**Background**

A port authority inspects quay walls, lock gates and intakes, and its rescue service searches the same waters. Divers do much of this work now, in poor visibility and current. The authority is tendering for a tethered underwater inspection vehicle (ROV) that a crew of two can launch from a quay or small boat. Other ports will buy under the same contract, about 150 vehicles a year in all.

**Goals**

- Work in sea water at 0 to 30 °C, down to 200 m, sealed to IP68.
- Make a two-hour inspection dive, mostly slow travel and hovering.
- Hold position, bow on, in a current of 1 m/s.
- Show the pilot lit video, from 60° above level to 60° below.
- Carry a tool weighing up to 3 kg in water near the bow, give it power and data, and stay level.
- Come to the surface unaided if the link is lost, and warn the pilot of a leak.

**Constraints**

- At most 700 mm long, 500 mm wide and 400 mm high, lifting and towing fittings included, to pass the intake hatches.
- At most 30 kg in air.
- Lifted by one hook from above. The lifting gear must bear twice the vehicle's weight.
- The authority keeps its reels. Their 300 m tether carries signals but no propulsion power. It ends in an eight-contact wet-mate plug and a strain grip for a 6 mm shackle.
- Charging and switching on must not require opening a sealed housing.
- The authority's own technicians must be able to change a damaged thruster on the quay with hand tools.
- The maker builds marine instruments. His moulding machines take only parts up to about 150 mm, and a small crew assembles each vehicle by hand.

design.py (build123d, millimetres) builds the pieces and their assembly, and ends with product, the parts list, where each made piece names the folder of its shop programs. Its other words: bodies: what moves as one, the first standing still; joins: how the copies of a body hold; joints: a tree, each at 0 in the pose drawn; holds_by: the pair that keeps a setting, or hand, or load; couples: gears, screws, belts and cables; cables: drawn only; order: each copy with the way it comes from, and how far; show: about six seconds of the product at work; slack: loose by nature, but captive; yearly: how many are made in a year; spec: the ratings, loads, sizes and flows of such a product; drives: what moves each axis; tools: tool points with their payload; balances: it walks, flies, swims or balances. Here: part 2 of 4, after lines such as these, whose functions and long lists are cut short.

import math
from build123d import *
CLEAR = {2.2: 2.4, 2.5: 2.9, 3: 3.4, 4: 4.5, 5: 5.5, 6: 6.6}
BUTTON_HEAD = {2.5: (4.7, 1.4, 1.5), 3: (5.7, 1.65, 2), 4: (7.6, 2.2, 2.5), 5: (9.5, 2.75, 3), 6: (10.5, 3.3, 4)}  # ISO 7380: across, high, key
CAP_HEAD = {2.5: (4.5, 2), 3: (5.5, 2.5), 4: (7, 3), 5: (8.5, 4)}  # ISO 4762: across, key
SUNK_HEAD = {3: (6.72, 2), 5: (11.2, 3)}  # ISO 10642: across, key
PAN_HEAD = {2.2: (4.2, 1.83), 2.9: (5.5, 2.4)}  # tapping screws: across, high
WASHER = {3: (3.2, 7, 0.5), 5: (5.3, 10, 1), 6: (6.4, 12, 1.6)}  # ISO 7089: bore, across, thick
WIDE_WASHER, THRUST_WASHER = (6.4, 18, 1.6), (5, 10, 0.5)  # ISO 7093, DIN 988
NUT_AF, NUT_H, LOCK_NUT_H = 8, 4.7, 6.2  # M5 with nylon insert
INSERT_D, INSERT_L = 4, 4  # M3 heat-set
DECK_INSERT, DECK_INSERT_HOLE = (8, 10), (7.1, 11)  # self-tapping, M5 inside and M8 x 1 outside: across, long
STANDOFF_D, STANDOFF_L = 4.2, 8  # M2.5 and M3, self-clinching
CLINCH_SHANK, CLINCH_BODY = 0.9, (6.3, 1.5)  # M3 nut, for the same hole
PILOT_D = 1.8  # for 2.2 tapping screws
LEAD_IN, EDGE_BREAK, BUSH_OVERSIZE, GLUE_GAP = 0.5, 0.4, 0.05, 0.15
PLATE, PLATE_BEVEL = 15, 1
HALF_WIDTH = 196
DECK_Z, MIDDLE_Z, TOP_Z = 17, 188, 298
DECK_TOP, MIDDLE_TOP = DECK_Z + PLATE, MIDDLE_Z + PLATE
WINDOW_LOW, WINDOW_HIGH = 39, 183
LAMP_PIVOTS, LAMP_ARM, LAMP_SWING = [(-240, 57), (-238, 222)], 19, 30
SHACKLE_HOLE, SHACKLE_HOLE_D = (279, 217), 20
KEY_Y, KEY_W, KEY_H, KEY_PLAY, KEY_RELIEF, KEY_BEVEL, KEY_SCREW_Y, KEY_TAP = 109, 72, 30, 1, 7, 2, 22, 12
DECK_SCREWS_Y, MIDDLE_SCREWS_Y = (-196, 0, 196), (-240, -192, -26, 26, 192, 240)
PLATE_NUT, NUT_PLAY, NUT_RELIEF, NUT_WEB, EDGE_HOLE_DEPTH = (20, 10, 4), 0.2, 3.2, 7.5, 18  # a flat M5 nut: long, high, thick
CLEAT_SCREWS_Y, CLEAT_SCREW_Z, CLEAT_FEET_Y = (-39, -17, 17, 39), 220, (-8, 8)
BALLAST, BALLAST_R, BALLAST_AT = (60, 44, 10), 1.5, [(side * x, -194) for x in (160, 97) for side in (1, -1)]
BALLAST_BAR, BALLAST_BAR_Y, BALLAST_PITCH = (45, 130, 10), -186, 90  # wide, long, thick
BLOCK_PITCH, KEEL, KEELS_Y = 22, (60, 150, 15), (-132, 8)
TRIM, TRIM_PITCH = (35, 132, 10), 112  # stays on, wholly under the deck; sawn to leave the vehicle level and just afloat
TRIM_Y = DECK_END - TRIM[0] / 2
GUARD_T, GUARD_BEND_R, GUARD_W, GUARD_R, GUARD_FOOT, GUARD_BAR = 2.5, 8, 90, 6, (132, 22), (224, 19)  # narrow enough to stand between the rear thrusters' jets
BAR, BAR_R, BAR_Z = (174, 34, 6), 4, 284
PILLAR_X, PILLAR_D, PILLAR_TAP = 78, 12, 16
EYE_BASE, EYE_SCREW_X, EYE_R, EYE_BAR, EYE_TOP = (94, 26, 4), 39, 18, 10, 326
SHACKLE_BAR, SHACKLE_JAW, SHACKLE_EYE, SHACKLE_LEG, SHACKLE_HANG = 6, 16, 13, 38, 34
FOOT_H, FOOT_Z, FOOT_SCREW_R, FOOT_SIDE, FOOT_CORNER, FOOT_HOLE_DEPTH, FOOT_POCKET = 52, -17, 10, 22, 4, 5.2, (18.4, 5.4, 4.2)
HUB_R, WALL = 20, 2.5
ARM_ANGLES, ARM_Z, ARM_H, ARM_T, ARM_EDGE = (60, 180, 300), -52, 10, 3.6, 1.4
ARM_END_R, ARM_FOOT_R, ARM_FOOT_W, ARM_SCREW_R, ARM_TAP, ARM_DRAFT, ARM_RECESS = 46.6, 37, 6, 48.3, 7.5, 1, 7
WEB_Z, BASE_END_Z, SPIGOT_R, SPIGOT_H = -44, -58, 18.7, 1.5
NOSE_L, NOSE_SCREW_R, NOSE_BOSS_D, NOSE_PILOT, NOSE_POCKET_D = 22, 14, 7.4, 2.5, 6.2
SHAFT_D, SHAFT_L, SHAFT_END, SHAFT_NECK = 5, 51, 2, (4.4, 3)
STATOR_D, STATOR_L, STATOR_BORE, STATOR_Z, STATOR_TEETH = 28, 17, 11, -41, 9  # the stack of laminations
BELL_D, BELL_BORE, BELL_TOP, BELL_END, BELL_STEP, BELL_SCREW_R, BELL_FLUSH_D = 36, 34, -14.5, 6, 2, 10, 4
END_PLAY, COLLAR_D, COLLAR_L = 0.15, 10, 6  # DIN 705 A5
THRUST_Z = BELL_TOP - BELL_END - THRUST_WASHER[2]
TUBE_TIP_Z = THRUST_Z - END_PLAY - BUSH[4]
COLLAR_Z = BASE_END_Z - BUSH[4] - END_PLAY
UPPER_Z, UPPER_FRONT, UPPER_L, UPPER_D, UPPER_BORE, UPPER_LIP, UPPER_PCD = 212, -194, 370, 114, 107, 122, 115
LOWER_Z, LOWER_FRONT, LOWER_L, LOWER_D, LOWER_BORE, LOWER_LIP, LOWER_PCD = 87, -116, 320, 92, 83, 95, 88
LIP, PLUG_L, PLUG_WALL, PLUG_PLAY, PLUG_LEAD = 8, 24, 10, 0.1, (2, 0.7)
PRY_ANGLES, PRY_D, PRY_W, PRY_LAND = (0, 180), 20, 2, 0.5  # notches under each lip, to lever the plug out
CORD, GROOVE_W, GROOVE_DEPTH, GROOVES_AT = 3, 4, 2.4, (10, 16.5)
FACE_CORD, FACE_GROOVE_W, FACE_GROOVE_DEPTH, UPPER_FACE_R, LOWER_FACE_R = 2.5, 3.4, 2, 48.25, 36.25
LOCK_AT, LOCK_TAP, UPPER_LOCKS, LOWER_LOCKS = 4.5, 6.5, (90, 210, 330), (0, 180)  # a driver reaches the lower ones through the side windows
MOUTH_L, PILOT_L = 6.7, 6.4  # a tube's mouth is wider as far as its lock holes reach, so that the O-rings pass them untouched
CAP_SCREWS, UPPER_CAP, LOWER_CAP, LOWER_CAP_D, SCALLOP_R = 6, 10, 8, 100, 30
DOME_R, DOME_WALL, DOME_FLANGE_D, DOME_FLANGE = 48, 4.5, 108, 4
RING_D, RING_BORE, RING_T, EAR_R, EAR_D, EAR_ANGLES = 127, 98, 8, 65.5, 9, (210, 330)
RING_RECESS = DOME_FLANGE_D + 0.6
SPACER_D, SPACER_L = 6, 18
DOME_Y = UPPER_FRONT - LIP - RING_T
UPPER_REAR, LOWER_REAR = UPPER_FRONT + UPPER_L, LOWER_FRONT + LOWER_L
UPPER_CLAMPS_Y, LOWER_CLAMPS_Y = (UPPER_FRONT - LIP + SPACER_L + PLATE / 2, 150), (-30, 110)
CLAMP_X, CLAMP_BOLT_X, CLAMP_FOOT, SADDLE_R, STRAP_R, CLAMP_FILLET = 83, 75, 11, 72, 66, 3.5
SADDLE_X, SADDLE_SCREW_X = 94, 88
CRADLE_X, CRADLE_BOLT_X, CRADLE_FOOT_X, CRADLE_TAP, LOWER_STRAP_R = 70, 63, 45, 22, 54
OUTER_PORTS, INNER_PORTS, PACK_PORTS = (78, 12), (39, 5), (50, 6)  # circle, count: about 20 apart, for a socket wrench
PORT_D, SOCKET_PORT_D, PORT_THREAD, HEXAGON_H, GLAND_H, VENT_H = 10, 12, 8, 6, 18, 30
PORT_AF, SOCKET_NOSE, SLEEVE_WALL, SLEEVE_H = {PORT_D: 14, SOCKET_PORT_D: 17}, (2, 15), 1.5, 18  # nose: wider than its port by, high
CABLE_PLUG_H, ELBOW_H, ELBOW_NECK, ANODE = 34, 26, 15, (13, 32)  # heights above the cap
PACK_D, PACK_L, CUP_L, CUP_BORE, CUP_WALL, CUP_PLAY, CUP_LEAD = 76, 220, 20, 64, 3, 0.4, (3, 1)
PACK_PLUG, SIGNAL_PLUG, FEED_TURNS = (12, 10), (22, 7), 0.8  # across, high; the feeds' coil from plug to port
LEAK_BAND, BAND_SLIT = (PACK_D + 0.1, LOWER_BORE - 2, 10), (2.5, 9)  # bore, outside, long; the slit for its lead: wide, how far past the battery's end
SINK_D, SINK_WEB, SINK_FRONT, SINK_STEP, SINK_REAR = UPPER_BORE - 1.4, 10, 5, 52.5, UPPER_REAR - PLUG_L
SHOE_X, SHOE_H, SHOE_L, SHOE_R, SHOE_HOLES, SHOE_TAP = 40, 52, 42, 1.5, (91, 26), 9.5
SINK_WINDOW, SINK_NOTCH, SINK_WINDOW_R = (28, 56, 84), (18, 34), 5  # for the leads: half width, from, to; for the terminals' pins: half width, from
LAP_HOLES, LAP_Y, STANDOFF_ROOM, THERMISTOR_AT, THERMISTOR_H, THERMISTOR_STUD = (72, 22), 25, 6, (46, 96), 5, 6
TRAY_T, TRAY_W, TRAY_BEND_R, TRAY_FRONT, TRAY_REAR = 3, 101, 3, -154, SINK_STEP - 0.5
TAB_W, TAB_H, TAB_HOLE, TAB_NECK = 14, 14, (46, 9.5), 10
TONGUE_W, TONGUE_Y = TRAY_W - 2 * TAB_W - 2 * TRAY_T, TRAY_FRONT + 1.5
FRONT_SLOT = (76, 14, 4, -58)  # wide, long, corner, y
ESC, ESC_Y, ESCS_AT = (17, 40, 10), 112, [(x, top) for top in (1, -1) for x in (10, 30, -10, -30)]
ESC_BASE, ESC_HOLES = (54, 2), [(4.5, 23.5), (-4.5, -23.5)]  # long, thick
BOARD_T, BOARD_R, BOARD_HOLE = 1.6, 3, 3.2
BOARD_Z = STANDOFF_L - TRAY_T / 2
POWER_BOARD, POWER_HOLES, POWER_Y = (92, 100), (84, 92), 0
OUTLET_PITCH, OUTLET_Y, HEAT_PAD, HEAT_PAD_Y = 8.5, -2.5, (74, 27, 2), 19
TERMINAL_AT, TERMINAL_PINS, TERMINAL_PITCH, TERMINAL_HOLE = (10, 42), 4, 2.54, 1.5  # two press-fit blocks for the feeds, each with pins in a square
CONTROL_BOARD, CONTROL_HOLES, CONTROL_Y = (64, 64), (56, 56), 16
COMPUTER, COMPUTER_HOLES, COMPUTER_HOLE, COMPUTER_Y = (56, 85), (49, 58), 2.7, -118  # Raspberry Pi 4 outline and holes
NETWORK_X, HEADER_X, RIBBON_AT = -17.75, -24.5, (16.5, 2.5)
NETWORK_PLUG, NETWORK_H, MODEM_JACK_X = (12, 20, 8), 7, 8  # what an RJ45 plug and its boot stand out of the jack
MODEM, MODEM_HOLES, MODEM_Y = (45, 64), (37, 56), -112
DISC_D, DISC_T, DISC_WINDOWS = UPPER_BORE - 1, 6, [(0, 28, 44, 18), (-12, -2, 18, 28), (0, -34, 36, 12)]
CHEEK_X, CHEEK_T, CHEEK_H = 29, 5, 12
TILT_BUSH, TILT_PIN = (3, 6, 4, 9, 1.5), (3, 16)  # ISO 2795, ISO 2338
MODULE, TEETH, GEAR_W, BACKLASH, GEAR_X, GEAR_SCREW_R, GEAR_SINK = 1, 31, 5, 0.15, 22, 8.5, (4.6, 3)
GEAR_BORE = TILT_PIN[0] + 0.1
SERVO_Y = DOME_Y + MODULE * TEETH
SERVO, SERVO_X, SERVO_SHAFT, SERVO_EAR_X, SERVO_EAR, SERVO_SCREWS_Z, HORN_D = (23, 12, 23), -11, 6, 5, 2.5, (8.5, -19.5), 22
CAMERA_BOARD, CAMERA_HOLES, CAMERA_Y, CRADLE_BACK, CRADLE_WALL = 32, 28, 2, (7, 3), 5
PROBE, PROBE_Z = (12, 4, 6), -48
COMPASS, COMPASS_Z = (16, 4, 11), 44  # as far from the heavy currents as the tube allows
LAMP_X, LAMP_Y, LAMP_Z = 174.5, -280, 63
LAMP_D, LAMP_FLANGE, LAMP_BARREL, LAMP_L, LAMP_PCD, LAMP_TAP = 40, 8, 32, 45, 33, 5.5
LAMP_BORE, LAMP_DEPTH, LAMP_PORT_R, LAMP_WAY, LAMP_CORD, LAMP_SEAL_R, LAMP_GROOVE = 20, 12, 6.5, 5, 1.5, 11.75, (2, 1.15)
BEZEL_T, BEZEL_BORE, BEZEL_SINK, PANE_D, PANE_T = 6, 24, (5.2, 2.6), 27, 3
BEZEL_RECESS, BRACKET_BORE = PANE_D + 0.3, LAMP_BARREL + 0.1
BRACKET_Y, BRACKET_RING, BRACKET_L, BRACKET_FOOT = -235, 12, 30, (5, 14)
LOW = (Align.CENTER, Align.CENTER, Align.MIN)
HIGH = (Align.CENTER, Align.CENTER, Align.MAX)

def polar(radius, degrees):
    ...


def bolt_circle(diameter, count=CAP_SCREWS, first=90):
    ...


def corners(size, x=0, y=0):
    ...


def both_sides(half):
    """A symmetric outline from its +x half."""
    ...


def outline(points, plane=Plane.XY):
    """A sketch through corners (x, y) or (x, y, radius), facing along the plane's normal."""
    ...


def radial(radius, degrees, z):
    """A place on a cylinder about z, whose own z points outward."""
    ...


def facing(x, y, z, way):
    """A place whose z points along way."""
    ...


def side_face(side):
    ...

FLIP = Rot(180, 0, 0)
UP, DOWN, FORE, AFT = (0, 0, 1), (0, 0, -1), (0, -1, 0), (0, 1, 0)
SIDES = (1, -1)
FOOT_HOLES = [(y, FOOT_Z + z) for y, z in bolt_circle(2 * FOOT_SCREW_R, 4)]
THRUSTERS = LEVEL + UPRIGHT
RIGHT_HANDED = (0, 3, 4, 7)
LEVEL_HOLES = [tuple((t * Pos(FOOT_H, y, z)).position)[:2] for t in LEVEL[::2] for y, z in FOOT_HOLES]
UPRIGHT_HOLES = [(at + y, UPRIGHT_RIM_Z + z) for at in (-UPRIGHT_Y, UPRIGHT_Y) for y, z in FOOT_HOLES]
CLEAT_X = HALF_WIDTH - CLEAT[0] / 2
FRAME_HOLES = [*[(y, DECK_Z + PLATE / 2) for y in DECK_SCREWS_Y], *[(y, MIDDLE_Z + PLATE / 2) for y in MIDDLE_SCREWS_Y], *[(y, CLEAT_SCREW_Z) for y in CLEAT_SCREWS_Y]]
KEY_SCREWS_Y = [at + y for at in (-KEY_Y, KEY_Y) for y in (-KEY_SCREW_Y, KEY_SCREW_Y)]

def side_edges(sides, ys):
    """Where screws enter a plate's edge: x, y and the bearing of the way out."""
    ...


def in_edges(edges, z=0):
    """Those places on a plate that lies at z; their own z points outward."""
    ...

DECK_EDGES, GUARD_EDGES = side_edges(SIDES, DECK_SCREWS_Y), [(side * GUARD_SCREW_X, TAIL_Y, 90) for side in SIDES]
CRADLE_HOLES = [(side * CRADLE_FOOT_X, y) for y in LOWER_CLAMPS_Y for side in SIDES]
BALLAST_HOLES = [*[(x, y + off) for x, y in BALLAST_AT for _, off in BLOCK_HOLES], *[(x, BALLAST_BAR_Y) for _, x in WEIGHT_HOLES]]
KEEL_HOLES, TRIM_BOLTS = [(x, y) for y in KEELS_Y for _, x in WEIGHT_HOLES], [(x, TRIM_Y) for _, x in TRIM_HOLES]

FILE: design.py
def make_collar():
    with BuildPart() as collar:
        Cylinder(COLLAR_D / 2, COLLAR_L, align=HIGH)
        Hole(SHAFT_D / 2)
        with Locations(radial(0, 180, -COLLAR_L / 2)):  # M3
            Cylinder(1.5, COLLAR_D, align=LOW, mode=Mode.SUBTRACT)
    return collar.part


# ---- Pressure tubes
def pressure_tube(outside, bore, length, locks):
    long, deep = PLUG_LEAD
    mouth = [(bore / 2 + deep, 0), (bore / 2 + deep, MOUTH_L), (bore / 2, MOUTH_L + long)]
    wall = [(outside / 2, length), (outside / 2, 0), *mouth, *[(r, length - z) for r, z in reversed(mouth)]]
    with BuildPart() as tube:
        revolve(outline(wall, Plane.XZ), Axis.Z)
        with Locations(*[radial(outside / 2, a, z) for a in locks for z in (LOCK_AT, length - LOCK_AT)]):
            Cylinder(CLEAR[3] / 2, outside - bore, align=HIGH, mode=Mode.SUBTRACT)
    return tube.part


def make_upper_tube():
    return pressure_tube(UPPER_D, UPPER_BORE, UPPER_L, UPPER_LOCKS)


def make_lower_tube():
    return pressure_tube(LOWER_D, LOWER_BORE, LOWER_L, LOWER_LOCKS)


def pry_notches(bore):
    """The centres of the notches' arcs."""
    return [polar(bore / 2 + PLUG_LEAD[1] + PRY_LAND + PRY_D / 2, angle) for angle in PRY_ANGLES]


def plug_flange(bore, lip, pcd, face_r, locks):
    """z = 0 at the face that takes the cap."""
    plug, way, end = (bore - PLUG_PLAY) / 2, bore / 2 - PLUG_WALL, -LIP - PLUG_L
    long, deep = PLUG_LEAD
    wall = [(way, 0), (lip / 2 - LEAD_IN, 0), (lip / 2, -LEAD_IN), (lip / 2, -LIP), (plug + deep, -LIP), (plug + deep, -LIP - PILOT_L),
            (plug, -LIP - PILOT_L - long), (plug, end + long), (plug - deep, end), (way, end)]
    with BuildPart() as flange:
        revolve(outline(wall, Plane.XZ), Axis.Z)
        with BuildSketch(Plane.XZ):
            with Locations(*[(bore / 2 - GROOVE_DEPTH, -LIP - at - GROOVE_W) for at in GROOVES_AT]):
                Rectangle(CORD, GROOVE_W, align=Align.MIN)
            with Locations((face_r, 0)):
                Rectangle(FACE_GROOVE_W, 2 * FACE_GROOVE_DEPTH)
        revolve(axis=Axis.Z, mode=Mode.SUBTRACT)
        with Locations(*bolt_circle(pcd)):  # M3
            Hole(1.5)
        with Locations(*[(x, y, -LIP) for x, y in pry_notches(bore)]):
            Cylinder(PRY_D / 2, PRY_W, align=LOW, mode=Mode.SUBTRACT)
        with Locations(*[radial(plug + deep, a, -LIP - LOCK_AT) for a in locks]):  # M3
            Cylinder(1.5, LOCK_TAP, align=HIGH, mode=Mode.SUBTRACT)
    return flange.part


def make_upper_flange():
    with BuildPart() as flange:
        add(plug_flange(UPPER_BORE, UPPER_LIP, UPPER_PCD, UPPER_FACE_R, UPPER_LOCKS))
        with Locations(*[(x, y, -LIP - PLUG_L) for x, y in corners(SHOE_HOLES)]):  # M4, for the heat sink
            Cylinder(2, SHOE_TAP, align=LOW, mode=Mode.SUBTRACT)
    return flange.part


def make_lower_flange():
    return plug_flange(LOWER_BORE, LOWER_LIP, LOWER_PCD, LOWER_FACE_R, LOWER_LOCKS)


def make_dome():
    """z = 0 at the back of its flange."""
    with BuildPart() as dome:
        Cylinder(DOME_FLANGE_D / 2, DOME_FLANGE, align=LOW)
        for radius, mode in ((DOME_R, Mode.ADD), (DOME_R - DOME_WALL, Mode.SUBTRACT)):
            with BuildSketch(Plane.XZ):
                with BuildLine():
                    Polyline((0, RING_T + radius), (0, 0), (radius, 0), (radius, RING_T))
                    RadiusArc((radius, RING_T), (0, RING_T + radius), -radius)
                make_face()
            revolve(axis=Axis.Z, mode=mode)
    return dome.part


def make_dome_ring():
    ears = [polar(EAR_R, a) for a in EAR_ANGLES]
    with BuildPart() as ring:
        with BuildSketch() as sketch:
            Circle(RING_D / 2)
            with Locations(*ears):
                Circle(EAR_D / 2)
            fillet([v for v in sketch.vertices() if v.Y < -1 and abs(math.hypot(v.X, v.Y) - RING_D / 2) < 0.01], CLAMP_FILLET)
        extrude(amount=RING_T)
        Hole(RING_BORE / 2)
        Cylinder(RING_RECESS / 2, DOME_FLANGE, align=LOW, mode=Mode.SUBTRACT)
        with Locations(*bolt_circle(UPPER_PCD), *ears):
            Hole(CLEAR[3] / 2)
    return ring.part


def port_pair(ring, k):
    """The k-th ports from the top of a ring, on the +x and the -x side."""
    return [bolt_circle(*ring)[n] for n in (-k, k)]


VENT_PORT, SENSOR_PORT, PACK_ALARM_PORT = [bolt_circle(*ring)[0] for ring in (OUTER_PORTS, INNER_PORTS, PACK_PORTS)]
ALARM_PORT, CHARGE_PORT, ANODE_PORT = (0, -OUTER_PORTS[0] / 2), (0, -PACK_PORTS[0] / 2), (0, 0)
(TETHER_PORT, TOOL_PORT), LAMP_PORTS, FEED_PORTS = [port_pair(OUTER_PORTS, k) for k in (1, 2, 5)]
THRUSTER_PORTS = [port_pair(ring, k)[n] for inner in (1, 2) for n in (0, 1) for ring, k in ((INNER_PORTS, inner), (OUTER_PORTS, inner + 2))]  # as ESCS_AT
PACK_FEED_PORTS, (SWITCH_PORT, PACK_VENT_PORT) = [port_pair(PACK_PORTS, k) for k in (1, 2)]
UPPER_PORTS = [*[(p, PORT_D) for p in (*THRUSTER_PORTS, *LAMP_PORTS, ALARM_PORT, SENSOR_PORT, VENT_PORT, ANODE_PORT)], *[(p, SOCKET_PORT_D) for p in (*FEED_PORTS, TETHER_PORT, TOOL_PORT)]]
LOWER_PORTS = [*[(p, PORT_D) for p in (PACK_ALARM_PORT, SWITCH_PORT, PACK_VENT_PORT, ANODE_PORT)], *[(p, SOCKET_PORT_D) for p in (*PACK_FEED_PORTS, CHARGE_PORT)]]


def end_cap(diameter, thick, pcd, ports):
    with BuildPart() as cap:
        Cylinder(diameter / 2, thick, align=LOW)
        chamfer(cap.edges().sort_by(Axis.Z)[-1], LEAD_IN)
        with Locations(*bolt_circle(pcd)):
            Hole(CLEAR[3] / 2)
        for at, thread in ports:
            with Locations(at):
                Hole(thread / 2)
    return cap.part


def make_gland_cap():
    return end_cap(UPPER_LIP, UPPER_CAP, UPPER_PCD, UPPER_PORTS)


def make_battery_cap():
    return end_cap(LOWER_LIP, LOWER_CAP, LOWER_PCD, LOWER_PORTS)


def make_front_cap():
    with BuildPart() as cap:
        with BuildSketch():
            Circle(LOWER_CAP_D / 2)
            with Locations(*bolt_circle(LOWER_LIP + 2 * SCALLOP_R)):
                Circle(SCALLOP_R, mode=Mode.SUBTRACT)
        extrude(amount=LOWER_CAP)
        with Locations(*bolt_circle(LOWER_PCD)):
            Hole(CLEAR[3] / 2)
    return cap.part


def port_fitting(thread, across, head, bore=0):
    """A bulkhead fitting with an O-ring under its hexagon; head: (diameter, height) steps above the hexagon."""
    with BuildPart() as fitting:
        Cylinder(thread / 2, PORT_THREAD, align=HIGH)
        with BuildSketch():
            RegularPolygon(across / 2, 6, major_radius=False, rotation=30)
        extrude(amount=HEXAGON_H)
        for diameter, height in head:
            Cylinder(diameter / 2, height, align=LOW)
            chamfer(fitting.faces().sort_by(Axis.Z)[-1].outer_wire().edges(), 0.8)
        if bore:
            Hole(bore / 2)
    return fitting.part


def make_gland(thread, cable):
    return port_fitting(thread, thread + 5, [(thread + 3, GLAND_H)], cable)


def make_socket(thread):
    """A bulkhead socket that is tight with or without its plug; its nose is threaded for the plug's sleeve."""
    return port_fitting(thread, PORT_AF[thread], [(thread + SOCKET_NOSE[0], SOCKET_NOSE[1])])


def locking_sleeve(thread):
    """z = 0 on the cap."""
    nose = (thread + SOCKET_NOSE[0]) / 2
    with BuildPart() as sleeve:
        with Locations((0, 0, HEXAGON_H)):
            Cylinder(nose + SLEEVE_WALL, SLEEVE_H - HEXAGON_H, align=LOW)
        chamfer(sleeve.edges().sort_by(Axis.Z)[-1], LEAD_IN)
        Cylinder(nose, SOCKET_NOSE[1], align=LOW, mode=Mode.SUBTRACT)
    return sleeve.part


def make_cable_plug(thread, cable):
    """Moulded round its cable, whose cores end in the contacts at the socket's face."""
    with BuildPart() as plug:
        add(locking_sleeve(thread))
        with Locations((0, 0, SLEEVE_H)):
            Cone(thread / 2 + 1, cable / 2 + 1.5, CABLE_PLUG_H - SLEEVE_H, align=LOW)
        Hole(cable / 2)
    return plug.part


def make_elbow_plug(thread, cable):
    """Moulded round its contact and its cable, which leaves along y."""
    body = thread / 2 + 1
    with BuildPart() as plug:
        add(locking_sleeve(thread))
        with Locations((0, 0, SLEEVE_H)):
            Cylinder(body, ELBOW_H + body - SLEEVE_H, align=LOW)
        fillet(plug.edges().sort_by(Axis.Z)[-1], 1)
        with Locations(facing(0, 0, ELBOW_H, AFT)):
            Cylinder(cable / 2 + 1.5, ELBOW_NECK, align=LOW)
            Cylinder(cable / 2, ELBOW_NECK, align=LOW, mode=Mode.SUBTRACT)
        Cylinder(cable / 2 + GLUE_GAP, ELBOW_H + cable / 2 + GLUE_GAP, align=LOW, mode=Mode.SUBTRACT)
    return plug.part


def make_anode():
    """A zinc pencil on a sealing plug."""
    return port_fitting(PORT_D, PORT_AF[PORT_D], [ANODE])


def make_vent_plug():
    return port_fitting(PORT_D, PORT_AF[PORT_D], [(13, VENT_H)])


def make_depth_sensor():
    return port_fitting(PORT_D, PORT_AF[PORT_D], [(10, 10)])


def make_power_switch():
    return port_fitting(PORT_D, PORT_AF[PORT_D], [(9, 11), (8, 22)])


def make_tether_socket():
    """Micro circular wet-mate bulkhead, eight contacts."""
    with BuildPart() as socket:
        add(port_fitting(SOCKET_PORT_D, PORT_AF[SOCKET_PORT_D], [(15.5, 28)]))
        with Locations(*[(x, y, 28) for x, y in [(0, 1.5), *bolt_circle(9.5, 8)[1:]]]):
            Cylinder(0.9, 8, align=HIGH, mode=Mode.SUBTRACT)
    return socket.part


def make_capped_socket():
    """Micro circular wet-mate bulkhead, with its dummy plug on."""
    return port_fitting(SOCKET_PORT_D, PORT_AF[SOCKET_PORT_D], [(15.5, 28), (11, 38)])


def bearing_of(at):
    return math.degrees(math.atan2(at[1], at[0]))


PACK_PLUGS = [polar(PACK_PORTS[0] / 2, bearing_of(at) - 360 * FEED_TURNS - math.degrees(PACK_PLUG[0] / PACK_PORTS[0])) for at in PACK_FEED_PORTS]  # the vehicle's x and z


def make_battery():
    """Its rear face carries keyed sockets, drawn with their plugs in: two single poles of 150 A, and one for switch, charger, leak band and alarm."""
    with BuildPart() as pack:
        Cylinder(PACK_D / 2, PACK_L)
        fillet(pack.edges().filter_by(GeomType.CIRCLE), 3)
        with Locations(*[(x, -z, PACK_L / 2) for x, z in PACK_PLUGS]):
            Cylinder(PACK_PLUG[0] / 2, PACK_PLUG[1], align=LOW)
        with Locations((0, 0, PACK_L / 2)):
            Cylinder(SIGNAL_PLUG[0] / 2, SIGNAL_PLUG[1], align=LOW)
    return pack.part


def make_battery_cup():
    """Bonded to the battery, whose end is at z = 0. It keeps room for the leads, and fingers hook behind its rim to draw the battery out."""
    (long, deep), outside, seat = CUP_LEAD, LOWER_BORE / 2 - CUP_PLAY, PACK_D / 2 + 2 * GLUE_GAP
    rim = (LOWER_L - 2 * PLUG_L - PACK_L) / 2 - CUP_PLAY
    with BuildPart() as cup:
        revolve(outline([(0, -CUP_L), (outside - deep, -CUP_L), (outside, long - CUP_L), (outside, rim - long), (outside - deep, rim), (0, rim)], Plane.XZ), Axis.Z)
        Cylinder(seat, CUP_L, align=HIGH, mode=Mode.SUBTRACT)
        chamfer(cup.faces().sort_by(Axis.Z)[0].inner_wires()[0].edges(), LEAD_IN)
        with Locations((0, 0, rim / 2)):
            Cylinder(outside - CUP_WALL, rim - 2 * CUP_WALL, mode=Mode.SUBTRACT)
        Hole(CUP_BORE / 2)
        with Locations((0, outside, -CUP_L)):  # for the leak band's lead
            Box(BAND_SLIT[0], 4 * CUP_WALL, CUP_L + BAND_SLIT[1], align=LOW, mode=Mode.SUBTRACT)
    return cup.part


def make_sleeve(bore, outside, length):
    with BuildPart() as sleeve:
        Cylinder(outside / 2, length, align=LOW)
        Hole(bore / 2)
    return sleeve.part


# ---- Heat sink, tray and boards
COMPUTER_AT = (0, COMPUTER_Y + 10)  # the middle of the board; its holes lie toward one end
TOP_STANDOFFS, COMPUTER_STANDOFFS = corners(CONTROL_HOLES, y=CONTROL_Y), corners(COMPUTER_HOLES, y=COMPUTER_Y)
LOW_STANDOFFS = [*corners(POWER_HOLES, y=POWER_Y), *corners(MODEM_HOLES, y=MODEM_Y)]
LAP_SCREWS, SINK_STANDOFFS = corners(LAP_HOLES, y=LAP_Y), [(x, y) for x, y in LOW_STANDOFFS if y > SINK_FRONT]
ESC_SEATS = [facing(x, ESC_Y, top * SINK_WEB / 2, (0, 0, top)) for x, top in ESCS_AT]
SINK_TAPS = [*[tuple((seat * Pos(*at)).position)[:2] for seat in ESC_SEATS for at in ESC_HOLES], THERMISTOR_AT]


def sink_section():
    """An H inside the tube's bore: a web between two shoes."""
    with BuildSketch() as sketch:
        Rectangle(SINK_D, SHOE_H)
        with GridLocations(0, SHOE_H + SINK_WEB, 1, 2):
            Rectangle(2 * SHOE_X, SHOE_H, mode=Mode.SUBTRACT)
        Circle(SINK_D / 2, mode=Mode.INTERSECT)
        fillet(sketch.vertices(), SHOE_R)
    return sketch.sketch


def sink_window():
    (half, start, end), (neck, front) = SINK_WINDOW, SINK_NOTCH
    return outline(both_sides([(x, y, SINK_WINDOW_R) for x, y in ((neck, front), (neck, start), (half, start), (half, end))]))


def make_heat_sink():
    """Leads the heat of speed controllers and power board into the rear flange, and carries the tray on its tongue; z = 0 on the tube's axis, y as in the vehicle."""
    with BuildPart() as sink:
        with BuildSketch(Plane.XZ.offset(-SINK_REAR)):
            add(sink_section())
        extrude(amount=SINK_REAR - SINK_FRONT)
        with Locations(*[facing(0, SINK_REAR - SHOE_L, way[2] * (SINK_WEB + SHOE_H) / 2, FORE) for way in (UP, DOWN)], facing(0, SINK_STEP, (SHOE_H - TRAY_T) / 2, FORE)):
            Box(SINK_D, SHOE_H, SINK_REAR, align=LOW, mode=Mode.SUBTRACT)
        extrude(sink_window(), SINK_WEB, both=True, mode=Mode.SUBTRACT)
        with Locations(*[facing(x, SINK_REAR, z, AFT) for x, z in corners(SHOE_HOLES)]):
            Hole(CLEAR[4] / 2)
        with Locations(*SINK_TAPS):  # M3
            Hole(1.5)
        with Locations(*SINK_STANDOFFS):
            Hole(STANDOFF_ROOM / 2)
        with Locations(*[facing(x, y, -SINK_WEB / 2, DOWN) for x, y in LAP_SCREWS]):
            CounterSinkHole(CLEAR[3] / 2, SUNK_HEAD[3][0] / 2, counter_sink_angle=90)
    return sink.part


def make_tray():
    """z = 0 in the middle of the sheet, y as in the vehicle. Two tabs hang down for the camera mount."""
    half = TRAY_T / 2
    with BuildPart() as tray:
        with BuildSketch(Plane.XY.offset(-half)):
            with Locations((0, TRAY_REAR)):
                Rectangle(TRAY_W, TRAY_REAR - TRAY_FRONT - TAB_NECK, align=(Align.CENTER, Align.MAX))
            with Locations((0, TONGUE_Y)):
                Rectangle(TONGUE_W, TAB_NECK, align=(Align.CENTER, Align.MIN))
            with Locations((0, FRONT_SLOT[3])):
                RectangleRounded(*FRONT_SLOT[:3], mode=Mode.SUBTRACT)
            with Locations(*TOP_STANDOFFS, *COMPUTER_STANDOFFS, *LOW_STANDOFFS, *LAP_SCREWS):
                Circle(STANDOFF_D / 2, mode=Mode.SUBTRACT)
        extrude(amount=TRAY_T)
        tab = [(TAB_NECK, half, 0), (0, half, TRAY_BEND_R + TRAY_T), (0, -TAB_H, 0), (TRAY_T, -TAB_H, 0), (TRAY_T, -half, TRAY_BEND_R), (TAB_NECK, -half, 0)]
        for x in (TRAY_W / 2 - TAB_W, -TRAY_W / 2):
            extrude(outline([(TRAY_FRONT + y, z, r) for y, z, r in tab], Plane.YZ.offset(x)), TAB_W)
        with Locations(*[facing(side * TAB_HOLE[0], TRAY_FRONT, -TAB_HOLE[1], AFT) for side in SIDES]):
            Cylinder(CLEAR[3] / 2, 3 * TRAY_T, mode=Mode.SUBTRACT)
    return tray.part


def bare_board(size, holes, offset=0, hole=BOARD_HOLE):
    with BuildPart() as board:
        with BuildSketch():
            RectangleRounded(*size, BOARD_R)
            with Locations(*corners(holes, y=offset)):
                Circle(hole / 2, mode=Mode.SUBTRACT)
        extrude(amount=BOARD_T)
    return board.part


def make_power_board():
    with BuildPart() as board:
        add(bare_board(POWER_BOARD, POWER_HOLES))
        with Locations(*[(side * TERMINAL_AT[0], TERMINAL_AT[1] - POWER_Y) for side in SIDES]):
            with GridLocations(TERMINAL_PITCH, TERMINAL_PITCH, TERMINAL_PINS, TERMINAL_PINS):
                Hole(TERMINAL_HOLE / 2)
    return board.part


def make_control_board():
    return bare_board(CONTROL_BOARD, CONTROL_HOLES)


def module(board, parts):
    """A bought board with its larger parts: (x, y, wide, long, high). The first is the network jack, drawn with its plug in."""
    with BuildPart() as unit:
        add(board)
        for x, y, *block in parts:
            with Locations((x, y, BOARD_T)):
                Box(*block, align=LOW)
        x, y, _, long, _ = parts[0]
        with Locations((x, y + long / 2, BOARD_T + NETWORK_H)):
            Box(*NETWORK_PLUG, align=(Align.CENTER, Align.MIN, Align.CENTER))
    return unit.part


def make_computer():
    return module(bare_board(COMPUTER, COMPUTER_HOLES, COMPUTER_Y - COMPUTER_AT[1], COMPUTER_HOLE),
                  [(NETWORK_X, 34.5, 16, 21, 13.5), (1, 36.5, 13, 17, 16), (19, 36.5, 13, 17, 16), (-4.5, -13, 15, 15, 8), (HEADER_X, -10, 5, 51, 8.5), (*RIBBON_AT, 22, 4, 5.5)])


def make_modem():
    return module(bare_board(MODEM, MODEM_HOLES), [(MODEM_JACK_X, 14, 16, 21, 13.5), (0, -14, 30, 26, 9), (-8, 26, 10, 8, 10), (-19, 18, 5, 7, 7)])


def make_speed_controller():
    """z = 0 under its aluminium base plate."""
    with BuildPart() as unit:
        Box(*ESC, align=LOW)
        fillet(unit.edges().filter_by(Axis.Y).group_by(Axis.Z)[-1], 2)
        Box(ESC[0], *ESC_BASE, align=LOW)
        with Locations(*ESC_HOLES):
            Hole(CLEAR[3] / 2)
    return unit.part


def make_thermistor():
    """In a hexagon with an M3 stud."""
    with BuildPart() as probe:
        with BuildSketch():
            RegularPolygon(3, 6, major_radius=False)
        extrude(amount=THERMISTOR_H)
        Cylinder(1.5, THERMISTOR_STUD, align=HIGH)
    return probe.part


def make_block(size):
    with BuildPart() as block:
        Box(*size)
    return block.part


# ---- Camera head: origin on the tilt axis
DISC_Y = TRAY_FRONT - DISC_T - DOME_Y
SERVO_AT = SERVO_Y - DOME_Y


def make_camera_mount():
    post_x = SERVO_EAR_X + SERVO_EAR
    with BuildPart() as mount:
        with BuildSketch(Plane.XZ.offset(-DISC_Y)):
            Circle(DISC_D / 2)
            for x, z, wide, high in DISC_WINDOWS:
                with Locations((x, z)):
                    RectangleRounded(wide, high, 5, mode=Mode.SUBTRACT)
            with Locations(*[(side * TAB_HOLE[0], -TAB_HOLE[1]) for side in SIDES]):
                Circle(INSERT_D / 2, mode=Mode.SUBTRACT)
        extrude(amount=-DISC_T)
        cheek = [(DISC_Y, 1.5 * CHEEK_H), (DISC_Y - 12, CHEEK_H / 2, 10), (-CHEEK_H / 2, CHEEK_H / 2, 5), (-CHEEK_H / 2, -CHEEK_H / 2, 5), (DISC_Y - 12, -CHEEK_H / 2, 10), (DISC_Y, -1.5 * CHEEK_H)]
        for x in (CHEEK_X, -CHEEK_X - CHEEK_T):
            extrude(outline(cheek, Plane.YZ.offset(x)), CHEEK_T)
        with Locations(facing(0, 0, 0, (1, 0, 0))):
            Hole((TILT_BUSH[1] + GLUE_GAP) / 2)
        with BuildSketch(Plane.YZ.offset(post_x)):
            for z, way in zip(SERVO_SCREWS_Z, SIDES):
                with Locations(((DISC_Y + SERVO_AT - SERVO[1] / 2) / 2, z + way * 0.8)):
                    Rectangle(DISC_Y - SERVO_AT + SERVO[1] / 2, 6)
                with Locations((SERVO_AT, z)):
                    Circle(PILOT_D / 2, mode=Mode.SUBTRACT)
        extrude(amount=8)
    return mount.part


def make_camera_cradle():
    back, thick = CRADLE_BACK
    inner, flange = GEAR_X - CRADLE_WALL, CHEEK_X - TILT_BUSH[4] - 0.25
    with BuildPart() as cradle:
        with BuildSketch(Plane.XZ.offset(-back)):
            RectangleRounded(2 * inner + CRADLE_WALL, CAMERA_BOARD + 1, 3)
            RectangleRounded(16, 12, 3, mode=Mode.SUBTRACT)
        extrude(amount=-thick)
        with Locations(*[facing(side * inner, 0, 0, (side, 0, 0)) for side in SIDES]):
            Cylinder(HORN_D / 2, CRADLE_WALL, align=LOW)
        with Locations(facing(-inner, 0, 0, (-1, 0, 0))):
            Cylinder(4, flange - inner, align=LOW)
        posts = [facing(x, back, z, FORE) for x, z in corners((CAMERA_HOLES, CAMERA_HOLES))]
        with Locations(*posts):
            Cylinder(2.3, back - CAMERA_Y - BOARD_T, align=LOW)
            Hole(PILOT_D / 2)
        with Locations(facing(0, 0, 0, (1, 0, 0))):
            Hole((TILT_PIN[0] + GLUE_GAP) / 2)
        with Locations(*[facing(GEAR_X, 0, side * GEAR_SCREW_R, (1, 0, 0)) for side in SIDES]):
            Cylinder(PILOT_D / 2, CRADLE_WALL, align=HIGH, mode=Mode.SUBTRACT)
    return cradle.part


def make_camera():
    """A 32 mm board camera with an M12 lens; z = 0 at the board's face."""
    with BuildPart() as camera:
        with BuildSketch():
            RectangleRounded(CAMERA_BOARD, CAMERA_BOARD, 2)
            with GridLocations(CAMERA_HOLES, CAMERA_HOLES, 2, 2):
                Circle(CLEAR[2.2] / 2, mode=Mode.SUBTRACT)
        extrude(amount=-BOARD_T)
        Box(16, 16, 6, align=LOW)
        Cylinder(6, 14, align=LOW)
        with Locations((0, 0, 14)):
            Cylinder(7.5, 5, align=LOW)
        with Locations((0, 0, 19)):
            Cone(3, 6, 1.5, align=HIGH, mode=Mode.SUBTRACT)
        with Locations((0, 0, -BOARD_T)):
            Box(9, 4, 4, align=HIGH)
    return camera.part

def make_servo():
    """Origin on the output shaft's line, which runs along x."""
    middle = SERVO_SHAFT - SERVO[2] / 2
    with BuildPart() as servo:
        with Locations((SERVO_X + SERVO[0] / 2, 0, middle)):
            Box(*SERVO)
        with Locations((SERVO_EAR_X + SERVO_EAR / 2, 0, middle)):
            Box(SERVO_EAR, SERVO[1], SERVO[2] + 10)
        with Locations(facing(SERVO_X + SERVO[0], 0, 0, (1, 0, 0))):
            Cylinder(SERVO[1] / 2 - 0.2, 5, align=LOW)
        with Locations(facing(SERVO_X + SERVO[0] + 5, 0, 0, (1, 0, 0))):
            Cylinder(2.45, 5, align=HIGH, mode=Mode.SUBTRACT)
        with Locations(*[facing(0, 0, z, (1, 0, 0)) for z in SERVO_SCREWS_Z]):
            Hole(CLEAR[2.2] / 2)
    return servo.part


def make_servo_horn():
    """The servo's output shaft with its round horn; z = 0 at the horn's face."""
    with BuildPart() as horn:
        Cylinder(HORN_D / 2, 3, align=HIGH)
        Cylinder(2.4, GEAR_X - SERVO_X - SERVO[0] - 0.1, align=HIGH)
        with Locations(*bolt_circle(2 * GEAR_SCREW_R, 2)):
            Hole(PILOT_D / 2)
    return horn.part


def make_tilt_gear():
    """Involute spur gear, 20 degrees."""
    pitch_r = MODULE * TEETH / 2
    base_r, root_r, tip_r = pitch_r * math.cos(math.radians(20)), pitch_r - 1.25 * MODULE, pitch_r + MODULE
    involute = lambda r: math.tan(math.acos(base_r / r)) - math.acos(base_r / r)
    half = lambda r: math.degrees((math.pi * MODULE / 2 - BACKLASH) / (2 * pitch_r) + involute(pitch_r) - involute(max(r, base_r)))
    middle_r = (base_r + tip_r) / 2
    with BuildPart() as gear:
        with BuildSketch():
            with BuildLine():
                for k in range(TEETH):
                    at = 360 * k / TEETH
                    for way in SIDES:
                        Line(polar(root_r, at + way * half(base_r)), polar(base_r, at + way * half(base_r)))
                        ThreePointArc(*[polar(r, at + way * half(r)) for r in (base_r, middle_r, tip_r)])
                    Line(polar(tip_r, at - half(tip_r)), polar(tip_r, at + half(tip_r)))
                    Line(polar(root_r, at + half(base_r)), polar(root_r, at + 360 / TEETH - half(base_r)))
            make_face()
        extrude(amount=GEAR_W)
        Hole(GEAR_BORE / 2)
        with Locations(*[(x, y, GEAR_W) for x, y in bolt_circle(2 * GEAR_SCREW_R, 2)]):
            CounterBoreHole(CLEAR[2.2] / 2, GEAR_SINK[0] / 2, GEAR_SINK[1])
    return gear.part


# ---- Lamp
LAMP_SCREWS = bolt_circle(LAMP_PCD, 4, 45)


def make_lamp_body():
    with BuildPart() as body:
        Cylinder(LAMP_D / 2, LAMP_FLANGE, align=HIGH)
        Cylinder(LAMP_BARREL / 2, LAMP_L, align=HIGH)
        chamfer(body.edges().filter_by(GeomType.CIRCLE).sort_by(Axis.Z)[0], LEAD_IN)
        Cylinder(LAMP_BORE / 2, LAMP_DEPTH, align=HIGH, mode=Mode.SUBTRACT)
        with BuildSketch():
            Circle(LAMP_SEAL_R + LAMP_GROOVE[0] / 2)
            Circle(LAMP_SEAL_R - LAMP_GROOVE[0] / 2, mode=Mode.SUBTRACT)
        extrude(amount=-LAMP_GROOVE[1], mode=Mode.SUBTRACT)
        with Locations(*LAMP_SCREWS):  # M2.5
            Cylinder(1.25, LAMP_TAP, align=HIGH, mode=Mode.SUBTRACT)
        with Locations((0, -LAMP_PORT_R, -LAMP_L)):
            Cylinder(PORT_D / 2, PORT_THREAD + 2, align=LOW, mode=Mode.SUBTRACT)
            Hole(LAMP_WAY / 2)
    return body.part


def make_bezel():
    with BuildPart() as bezel:
        Cylinder(LAMP_D / 2, BEZEL_T, align=LOW)
        Hole(BEZEL_BORE / 2)
        chamfer(bezel.edges().group_by(Axis.Z)[-1], LEAD_IN)
        Cylinder(BEZEL_RECESS / 2, PANE_T, align=LOW, mode=Mode.SUBTRACT)
        chamfer(bezel.faces().sort_by(Axis.Z)[0].inner_wires()[0].edges(), EDGE_BREAK)
        with Locations(*[(x, y, BEZEL_T) for x, y in LAMP_SCREWS]):
            Hole(CLEAR[2.5] / 2)
        with BuildSketch(Plane.XY.offset(BEZEL_T)):  # the screws' recesses run out at the rim
            for x, y in LAMP_SCREWS:
                SlotArc(Edge.make_line((x, y), (2 * x, 2 * y)), BEZEL_SINK[0])
        extrude(amount=-BEZEL_SINK[1], mode=Mode.SUBTRACT)
    return bezel.part


def make_pane():
    with BuildPart() as pane:
        Cylinder(PANE_D / 2, PANE_T, align=LOW)
    return pane.part


def make_led_module():
    """Metal-core board, emitter and frosted lens."""
    with BuildPart() as led:
        Cylinder(LAMP_BORE / 2 - 0.25, BOARD_T, align=LOW)
        Cone(4, LAMP_BORE / 2 - 0.5, LAMP_DEPTH - 0.5, align=LOW)
    return led.part


BRACKET_X = HALF_WIDTH - LAMP_X
BRACKET_SCREWS = [(LAMP_PIVOTS[0][1] - LAMP_Z, BRACKET_Y - LAMP_PIVOTS[0][0] + z) for z in (0, LAMP_ARM)]


def make_right_bracket():
    """A ring round the barrel with a foot on the side plate; z = 0 at its rear face."""
    thick, high = BRACKET_FOOT
    foot = (BRACKET_X - thick / 2, BRACKET_SCREWS[0][0])
    with BuildPart() as bracket:
        with BuildSketch() as sketch:
            Circle(LAMP_D / 2)
            with Locations((BRACKET_X / 2, foot[1])):
                Rectangle(BRACKET_X, high)
            Polygon((0, 0), (BRACKET_X, foot[1] + high / 2), polar(LAMP_D / 2, 25), align=None)
            fillet([v for v in sketch.vertices() if abs(v.Y - foot[1] + high / 2) < 0.01 and abs(v.X) < BRACKET_X - 1], CLAMP_FILLET + 1)
        extrude(amount=BRACKET_RING)
        with Locations(foot):
            Box(thick, high, BRACKET_L, align=LOW)
        Hole(BRACKET_BORE / 2)
        with Locations(*[facing(BRACKET_X, y, z, (1, 0, 0)) for y, z in BRACKET_SCREWS], radial(LAMP_D / 2, 270, BRACKET_RING / 2)):  # M3
            Cylinder(1.5, 2 * thick, align=HIGH, mode=Mode.SUBTRACT)
    return bracket.part


def make_left_bracket():
    with BuildPart() as bracket:
        add(make_right_bracket())
        mirror(about=Plane.YZ, mode=Mode.REPLACE)
    return bracket.part


# ---- Standard parts
def screw(section, key, top, deep):
    """Revolves a screw from its section, and sinks the hexagon socket."""
    with BuildPart() as part:
        revolve(outline(section, Plane.XZ), Axis.Z)
        with BuildSketch(Plane.XY.offset(top)):
            RegularPolygon(key / 2, 6, major_radius=False)
        extrude(amount=-deep, mode=Mode.SUBTRACT)
    return part.part


def shank(d, length):
    return [(0, -length), (0.38 * d, -length), (d / 2, 0.12 * d - length)]


def make_button_screw(d, length):
    across, high, key = BUTTON_HEAD[d]
    return screw([*shank(d, length), (d / 2, 0), (across / 2, 0), (across / 2, 0.15 * high), (0.43 * across, 0.55 * high), (0.33 * across, 0.85 * high), (0.23 * across, high), (0, high)], key, high, 0.6 * high)


def make_cap_screw(d, length):
    across, key = CAP_HEAD[d]
    return screw([*shank(d, length), (d / 2, 0), (across / 2, 0), (across / 2, 0.9 * d), (across / 2 - 0.1 * d, d), (0, d)], key, d, 0.55 * d)


def make_sunk_screw(d, length):
    across, key = SUNK_HEAD[d]
    return screw([*shank(d, length), (d / 2, (d - across) / 2), (across / 2, 0), (0, 0)], key, 0, 0.44 * d)


def make_set_screw(d, length):
    return screw([*shank(d, length), (d / 2, 0), (0, 0)], d / 2, 0, 0.4 * d)


def make_tapping_screw(d, length):
    across, high = PAN_HEAD[d]
    return screw([(0, -length), (0.1 * d, -length), (d / 2, 0.8 * d - length), (d / 2, 0), (across / 2, 0), (across / 2, 0.58 * high), (across / 3, high), (0, high)], 0.6 * d, high, high / 2)


def make_washer(d):
    return make_sleeve(*WASHER[d])


def make_lock_nut():
    with BuildPart() as nut:
        with BuildSketch():
            RegularPolygon(NUT_AF / 2, 6, major_radius=False)
        extrude(amount=NUT_H)
        Cylinder(NUT_AF / 2 - 0.3, LOCK_NUT_H, align=LOW)
        Hole(2.5)
    return nut.part


def make_plate_nut():
    with BuildPart() as nut:
        Box(*PLATE_NUT, align=LOW)
        Hole(2.5)
    return nut.part


def make_insert():
    with BuildPart() as insert:
        Cylinder(INSERT_D / 2, INSERT_L, align=HIGH)
        Hole(1.5)
    return insert.part


def make_deck_insert():
    with BuildPart() as insert:
        Cylinder(DECK_INSERT[0] / 2, DECK_INSERT[1], align=HIGH)
        chamfer(insert.edges().sort_by(Axis.Z)[0], LEAD_IN)
        Hole(2.5)
    return insert.part


def make_clinch_nut():
    with BuildPart() as nut:
        Cylinder(CLINCH_BODY[0] / 2, CLINCH_BODY[1], align=LOW)
        Cylinder(STANDOFF_D / 2, CLINCH_SHANK, align=HIGH)
        Hole(1.5)
    return nut.part


def make_pin(d, length):
    with BuildPart() as pin:
        Cylinder(d / 2, length, align=LOW)
        chamfer(pin.edges().filter_by(GeomType.CIRCLE), 0.3)
    return pin.part


def make_o_ring(bore, cord):
    with BuildPart() as ring:
        Torus((bore + cord) / 2, cord / 2)
    return ring.part


# ---- Where the copies stand
def on_thrusters(*places):
    return [thruster * place for thruster in THRUSTERS for place in places]


def on_each(frames, places):
    return [frame * place for frame in frames for place in places]


def on_side(side, holes, out=0):
    return [facing(side_face(side) + side * out, y, z, (side, 0, 0)) for y, z in holes]


def in_pockets(edges, z):
    return [place * Pos(0, 0, -NUT_WEB) * FLIP for place in in_edges(edges, z)]


def under_deck(y):
    """A weight that lies across the vehicle."""
    return Plane((0, y, DECK_Z), x_dir=AFT, z_dir=DOWN).location


def across_tube(y, z):
    """A clamp piece, centred on y."""
    return facing(0, y + PLATE / 2, z, FORE)


def facing_aft(y, z):
    return Plane((0, y, z), x_dir=(-1, 0, 0), z_dir=AFT).location


def ports(cap, points):
    return [cap * Pos(-x, z) for x, z in points]


UPPER_ENDS = [facing(0, UPPER_FRONT - LIP, UPPER_Z, FORE), facing_aft(UPPER_REAR + LIP, UPPER_Z)]
LOWER_ENDS = [facing(0, LOWER_FRONT - LIP, LOWER_Z, FORE), facing_aft(LOWER_REAR + LIP, LOWER_Z)]
GLAND_FACE, PACK_FACE = UPPER_ENDS[1] * Pos(0, 0, UPPER_CAP), LOWER_ENDS[1] * Pos(0, 0, LOWER_CAP)
LAMPS = [facing(side * LAMP_X, LAMP_Y, LAMP_Z, FORE) for side in SIDES]
HEAD, TRAY = Pos(0, DOME_Y, UPPER_Z), Pos(0, 0, UPPER_Z)
UNDER = Rot(0, 180, 0)
GEARS = [facing(GEAR_X, y, UPPER_Z, (1, 0, 0)) for y in (DOME_Y, SERVO_Y)]
CAMERA = facing(0, DOME_Y + CAMERA_Y, UPPER_Z, FORE)
SHACKLE = Pos(HALF_WIDTH + PLATE / 2, SHACKLE_HOLE[0], SHACKLE_HOLE[1] - (SHACKLE_HOLE_D - SHACKLE_BAR) / 2) * Rot(SHACKLE_HANG - 180, 0, 0)
UPRIGHT_SCREWS = [*UPRIGHT_HOLES[:4], *UPRIGHT_HOLES[4::2]]  # the rear vertical thrusters take two screws each
LAMP_HOLES = [LAMP_PIVOTS[0], (LAMP_PIVOTS[0][0] - LAMP_ARM, LAMP_PIVOTS[0][1])]
RADIAL_SEALS = [Pos(0, 0, -LIP - at - GROOVE_W / 2) for at in GROOVES_AT]
FACE_SEAL = Pos(0, 0, FACE_CORD / 2 - FACE_GROOVE_DEPTH)
CLAMP_BOLTS = [(side * CLAMP_BOLT_X, y) for y in UPPER_CLAMPS_Y for side in SIDES]
PILLAR_SEATS = [facing(side * PILLAR_X, 0, z, way) for z, way in ((MIDDLE_TOP, UP), (MIDDLE_Z, DOWN)) for side in SIDES]
BAR_SEATS = [Pos(side * PILLAR_X, 0, BAR_Z + BAR[2]) for side in SIDES]
FRAME_SEATS = [p for side in SIDES for p in on_side(side, FRAME_HOLES)]
FOOT_SEATS = [*[Pos(side * x, y, MIDDLE_TOP) for side in SIDES for x, y in LEVEL_HOLES], *[p for side in SIDES for p in on_side(side, UPRIGHT_SCREWS)]]
LAMP_SEATS = [p for side in SIDES for p in on_side(side, LAMP_HOLES)]
PACK_Y = LOWER_FRONT + LOWER_L / 2
PACK_REAR = PACK_Y + PACK_L / 2
BAND_Y = PACK_REAR - CUP_L - 2
TURNED = Rot(0, 0, 180)

PLACES = {
    "Side plate": [Plane.YZ.offset(x).location for x in (HALF_WIDTH, side_face(-1))],
    **{name: [Plane((side * HALF_WIDTH, y, WINDOW_HIGH + KEY_H / 2), x_dir=(0, side, 0), z_dir=(side, 0, 0)).location for side in SIDES]
       for name, y in (("Side key", -KEY_Y), ("Rear key", KEY_Y))},
    "Key screw": [facing(side * (HALF_WIDTH + PLATE / 2), y, WINDOW_HIGH, DOWN) for side in SIDES for y in KEY_SCREWS_Y],
    "Deck": [Pos(0, 0, DECK_Z)],
    "Middle plate": [Pos(0, 0, MIDDLE_Z)],
    "Left middle plate": [Pos(0, 0, MIDDLE_Z)],
    "Frame washer": FRAME_SEATS,
    "Frame screw": [p * Pos(0, 0, WASHER[5][2]) for p in FRAME_SEATS],
    "Deck nut": in_pockets(DECK_EDGES, DECK_Z),
    "Deck insert": [facing(x, y, DECK_Z, DOWN) for x, y in (*BALLAST_HOLES, *KEEL_HOLES)],
    "Plate nut": in_pockets([*side_edges(SIDES, MIDDLE_SCREWS_Y), *GUARD_EDGES], MIDDLE_Z),
    "Cleat": [Pos(side * CLEAT_X, 0, MIDDLE_TOP) for side in SIDES],
    "Cleat screw": [facing(side * CLEAT_X, y, MIDDLE_Z, DOWN) for side in SIDES for y in CLEAT_FEET_Y],
    "Ballast block": [facing(x, y, DECK_Z, DOWN) for x, y in BALLAST_AT],
    "Ballast bar": [under_deck(BALLAST_BAR_Y)],
    "Ballast screw": [facing(x, y, DECK_Z - BALLAST[2], DOWN) for x, y in BALLAST_HOLES],
    "Keel weight": [under_deck(y) for y in KEELS_Y],
    "Keel screw": [facing(x, y, DECK_Z - KEEL[2], DOWN) for x, y in KEEL_HOLES],
    "Trim weight": [under_deck(TRIM_Y)],
    "Trim bolt": [facing(x, y, DECK_Z - TRIM[2], DOWN) for x, y in TRIM_BOLTS],
    "Trim nut": [Pos(x, y, DECK_TOP + GUARD_T) for x, y in TRIM_BOLTS],
    "Stern guard": [Pos(0, 0, DECK_TOP)],
    "Guard screw": [p * Pos(0, 0, GUARD_T) for p in in_edges(GUARD_EDGES, MIDDLE_Z)],
    "Saddle": [across_tube(y, UPPER_Z) for y in UPPER_CLAMPS_Y],
    "Saddle screw": [facing(side * SADDLE_SCREW_X, y, MIDDLE_Z - CLAMP_FOOT, DOWN) for y in UPPER_CLAMPS_Y for side in SIDES],
    "Upper strap": [across_tube(y, UPPER_Z) for y in UPPER_CLAMPS_Y],
    "Upper liner": [across_tube(y, UPPER_Z) for y in UPPER_CLAMPS_Y],
    "Clamp bolt": [Pos(x, y, MIDDLE_TOP + CLAMP_FOOT) for x, y in CLAMP_BOLTS],
    "Clamp nut": [facing(x, y, MIDDLE_Z - CLAMP_FOOT, DOWN) * Rot(0, 0, 90) for x, y in CLAMP_BOLTS],
    "Cradle": [across_tube(y, LOWER_Z) for y in LOWER_CLAMPS_Y],
    "Lower strap": [across_tube(y, LOWER_Z) for y in LOWER_CLAMPS_Y],
    "Lower liner": [across_tube(y, LOWER_Z) for y in LOWER_CLAMPS_Y],
    "Cradle screw": [facing(x, y, DECK_Z, DOWN) for x, y in CRADLE_HOLES],
    "Strap screw": [Pos(side * CRADLE_BOLT_X, y, LOWER_Z + CLAMP_FOOT) for y in LOWER_CLAMPS_Y for side in SIDES],
    "Float": [Pos(0, 0, MIDDLE_TOP)],
    "Pillar": [p * Pos(0, 0, WIDE_WASHER[2]) for p in PILLAR_SEATS[:2]],
    "Wide washer": PILLAR_SEATS,
    "Pillar screw": [p * Pos(0, 0, WIDE_WASHER[2]) for p in PILLAR_SEATS[2:]],
    "Lifting bar": [Pos(0, 0, BAR_Z)],
    "Pillar washer": BAR_SEATS,
    "Bar screw": [p * Pos(0, 0, WASHER[6][2]) for p in BAR_SEATS],
    "Pad eye": [Pos(0, 0, BAR_Z + BAR[2])],
    "Eye screw": [Pos(side * EYE_SCREW_X, 0, BAR_Z + BAR[2] + EYE_BASE[2]) for side in SIDES],
    "Shackle": [SHACKLE],
    "Shackle pin": [SHACKLE * facing(SHACKLE_JAW / 2 + SHACKLE_BAR, 0, 0, (1, 0, 0)) * Rot(0, 0, 60)],
    "Duct": THRUSTERS,
    "Foot insert": on_thrusters(*[facing(FOOT_H, y, z, (1, 0, 0)) for y, z in FOOT_HOLES]),
    "Foot washer": FOOT_SEATS,
    "Foot screw": [p * Pos(0, 0, WASHER[3][2]) for p in FOOT_SEATS],
    "Stator base": THRUSTERS,
    "Arm screw": on_thrusters(*[radial(ARM_SCREW_R + 0.03, a, ARM_Z) for a in ARM_ANGLES]),
    "Motor stator": on_thrusters(Pos(0, 0, STATOR_Z)),
    "Shaft bush": on_thrusters(Pos(0, 0, TUBE_TIP_Z), Pos(0, 0, BASE_END_Z) * FLIP),
    "Rotor bell": on_thrusters(Pos(0, 0, BELL_TOP)),
    "Magnet ring": on_thrusters(Pos(0, 0, STATOR_Z)),
    "Rotor shaft": on_thrusters(Pos(0, 0, BELL_TOP)),
    "Shaft clip": on_thrusters(Pos(0, 0, BELL_TOP)),
    "Thrust washer": on_thrusters(Pos(0, 0, THRUST_Z)),
    "Shaft collar": on_thrusters(Pos(0, 0, COLLAR_Z)),
    "Collar screw": on_thrusters(radial(SHAFT_NECK[0] / 2 + 3, 180, COLLAR_Z - COLLAR_L / 2)),
    "Right propeller": [t for k, t in enumerate(THRUSTERS) if k in RIGHT_HANDED],
    "Left propeller": [t for k, t in enumerate(THRUSTERS) if k not in RIGHT_HANDED],
    "Hub screw": on_thrusters(*[Pos(x, y, BELL_TOP + WALL) for x, y in bolt_circle(2 * BELL_SCREW_R, 2, 0)]),
    "Nose cone": on_thrusters(Pos(0, 0, BASE_END_Z) * FLIP),
    "Nose screw": on_thrusters(*[Pos(0, side * NOSE_SCREW_R, BASE_END_Z - SPIGOT_H - WALL) * FLIP for side in SIDES]),
    "Electronics tube": [facing_aft(UPPER_FRONT, UPPER_Z)],
    "Upper flange": UPPER_ENDS,
    "Upper radial O-ring": on_each(UPPER_ENDS, RADIAL_SEALS),
    "Upper face O-ring": on_each(UPPER_ENDS, [FACE_SEAL]),
    "Lock screw": [*on_each(UPPER_ENDS, [radial(UPPER_D / 2, a, -LIP - LOCK_AT) for a in UPPER_LOCKS]), *on_each(LOWER_ENDS, [radial(LOWER_D / 2, a, -LIP - LOCK_AT) for a in LOWER_LOCKS])],
    "Dome": UPPER_ENDS[:1],
    "Dome ring": UPPER_ENDS[:1],
    "Ring screw": on_each(UPPER_ENDS[:1], [Pos(x, y, RING_T) for x, y in bolt_circle(UPPER_PCD)]),
    "Ear spacer": on_each(UPPER_ENDS[:1], [Pos(*polar(EAR_R, a), -SPACER_L) for a in EAR_ANGLES]),
    "Ear screw": on_each(UPPER_ENDS[:1], [Pos(*polar(EAR_R, a), RING_T) for a in EAR_ANGLES]),
    "Gland cap": UPPER_ENDS[1:],
    "Gland cap screw": on_each([GLAND_FACE], [Pos(x, y) for x, y in bolt_circle(UPPER_PCD)]),
    "Thruster socket": ports(GLAND_FACE, THRUSTER_PORTS),
    "Thruster plug": ports(GLAND_FACE, THRUSTER_PORTS),
    "Lamp socket": ports(GLAND_FACE, LAMP_PORTS),
    "Lamp plug": ports(GLAND_FACE, LAMP_PORTS),
    "Lamp gland": on_each(LAMPS, [Pos(0, -LAMP_PORT_R, -LAMP_L) * FLIP]),
    "Feed socket": [*ports(GLAND_FACE, FEED_PORTS), *ports(PACK_FACE, PACK_FEED_PORTS)],
    "Feed plug": [*on_each(ports(GLAND_FACE, FEED_PORTS), [TURNED]), *ports(PACK_FACE, PACK_FEED_PORTS)],
    "Alarm socket": [*ports(GLAND_FACE, [ALARM_PORT]), *ports(PACK_FACE, [PACK_ALARM_PORT])],
    "Alarm plug": [*on_each(ports(GLAND_FACE, [ALARM_PORT]), [TURNED]), *ports(PACK_FACE, [PACK_ALARM_PORT])],
    "Anode": [*ports(GLAND_FACE, [ANODE_PORT]), *ports(PACK_FACE, [ANODE_PORT])],
    "Vent plug": [*ports(GLAND_FACE, [VENT_PORT]), *ports(PACK_FACE, [PACK_VENT_PORT])],
    "Depth sensor": ports(GLAND_FACE, [SENSOR_PORT]),
    "Tether socket": ports(GLAND_FACE, [TETHER_PORT]),
    "Tool socket": ports(GLAND_FACE, [TOOL_PORT]),
    "Charge socket": ports(PACK_FACE, [CHARGE_PORT]),
    "Power switch": ports(PACK_FACE, [SWITCH_PORT]),
    "Battery tube": [facing_aft(LOWER_FRONT, LOWER_Z)],
    "Lower flange": LOWER_ENDS,
    "Lower radial O-ring": on_each(LOWER_ENDS, RADIAL_SEALS),
    "Lower face O-ring": on_each(LOWER_ENDS, [FACE_SEAL]),
    "Front cap": LOWER_ENDS[:1],
    "Battery cap": LOWER_ENDS[1:],
    "Lower cap screw": on_each(LOWER_ENDS, [Pos(x, y, LOWER_CAP) for x, y in bolt_circle(LOWER_PCD)]),
    "Battery": [facing(0, PACK_Y, LOWER_Z, AFT)],
    "Battery cup": [facing(0, PACK_Y + way[1] * PACK_L / 2, LOWER_Z, way) for way in (FORE, AFT)],
    "Leak band": [facing(0, BAND_Y - LEAK_BAND[2], LOWER_Z, AFT)],
    "Heat sink": [TRAY],
    "Sink screw": [TRAY * facing(x, SINK_REAR - SHOE_L, z, FORE) for x, z in corners(SHOE_HOLES)],
    "Thermistor": [TRAY * Pos(*THERMISTOR_AT, SINK_WEB / 2)],
    "Tray": [TRAY],
    "Lap nut": [TRAY * Pos(x, y, TRAY_T / 2) for x, y in LAP_SCREWS],
    "Lap screw": [TRAY * facing(x, y, -SINK_WEB / 2, DOWN) for x, y in LAP_SCREWS],
    "Tray screw": [TRAY * facing(side * TAB_HOLE[0], TRAY_FRONT + TRAY_T, -TAB_HOLE[1], AFT) for side in SIDES],
    "Standoff": [*[TRAY * Pos(x, y, -TRAY_T / 2) for x, y in TOP_STANDOFFS], *[TRAY * Pos(x, y, TRAY_T / 2) * UNDER for x, y in LOW_STANDOFFS]],
    "Board screw": [*[TRAY * Pos(x, y, BOARD_Z + BOARD_T) for x, y in TOP_STANDOFFS], *[TRAY * Pos(x, y, -BOARD_Z - BOARD_T) * UNDER for x, y in LOW_STANDOFFS]],
    "Computer standoff": [TRAY * Pos(x, y, -TRAY_T / 2) for x, y in COMPUTER_STANDOFFS],
    "Computer screw": [TRAY * Pos(x, y, BOARD_Z + BOARD_T) for x, y in COMPUTER_STANDOFFS],
    "Control board": [TRAY * Pos(0, CONTROL_Y, BOARD_Z)],
    "Computer": [TRAY * Pos(*COMPUTER_AT, BOARD_Z)],
    "Power board": [TRAY * Pos(0, POWER_Y, -BOARD_Z) * UNDER],
    "Thermal pad": [TRAY * Pos(0, HEAT_PAD_Y, -(SINK_WEB + HEAT_PAD[2]) / 2)],
    "Tether modem": [TRAY * Pos(0, MODEM_Y, -BOARD_Z) * UNDER],
    "Speed controller": on_each([TRAY], ESC_SEATS),
    "Controller screw": on_each(on_each([TRAY], ESC_SEATS), [Pos(x, y, ESC_BASE[1]) for x, y in ESC_HOLES]),
    "Leak probe": [TRAY * Pos(0, TRAY_FRONT + PROBE[1] / 2, PROBE_Z)],
    "Compass": [TRAY * Pos(0, TRAY_FRONT + COMPASS[1] / 2, COMPASS_Z)],
    "Camera mount": [HEAD],
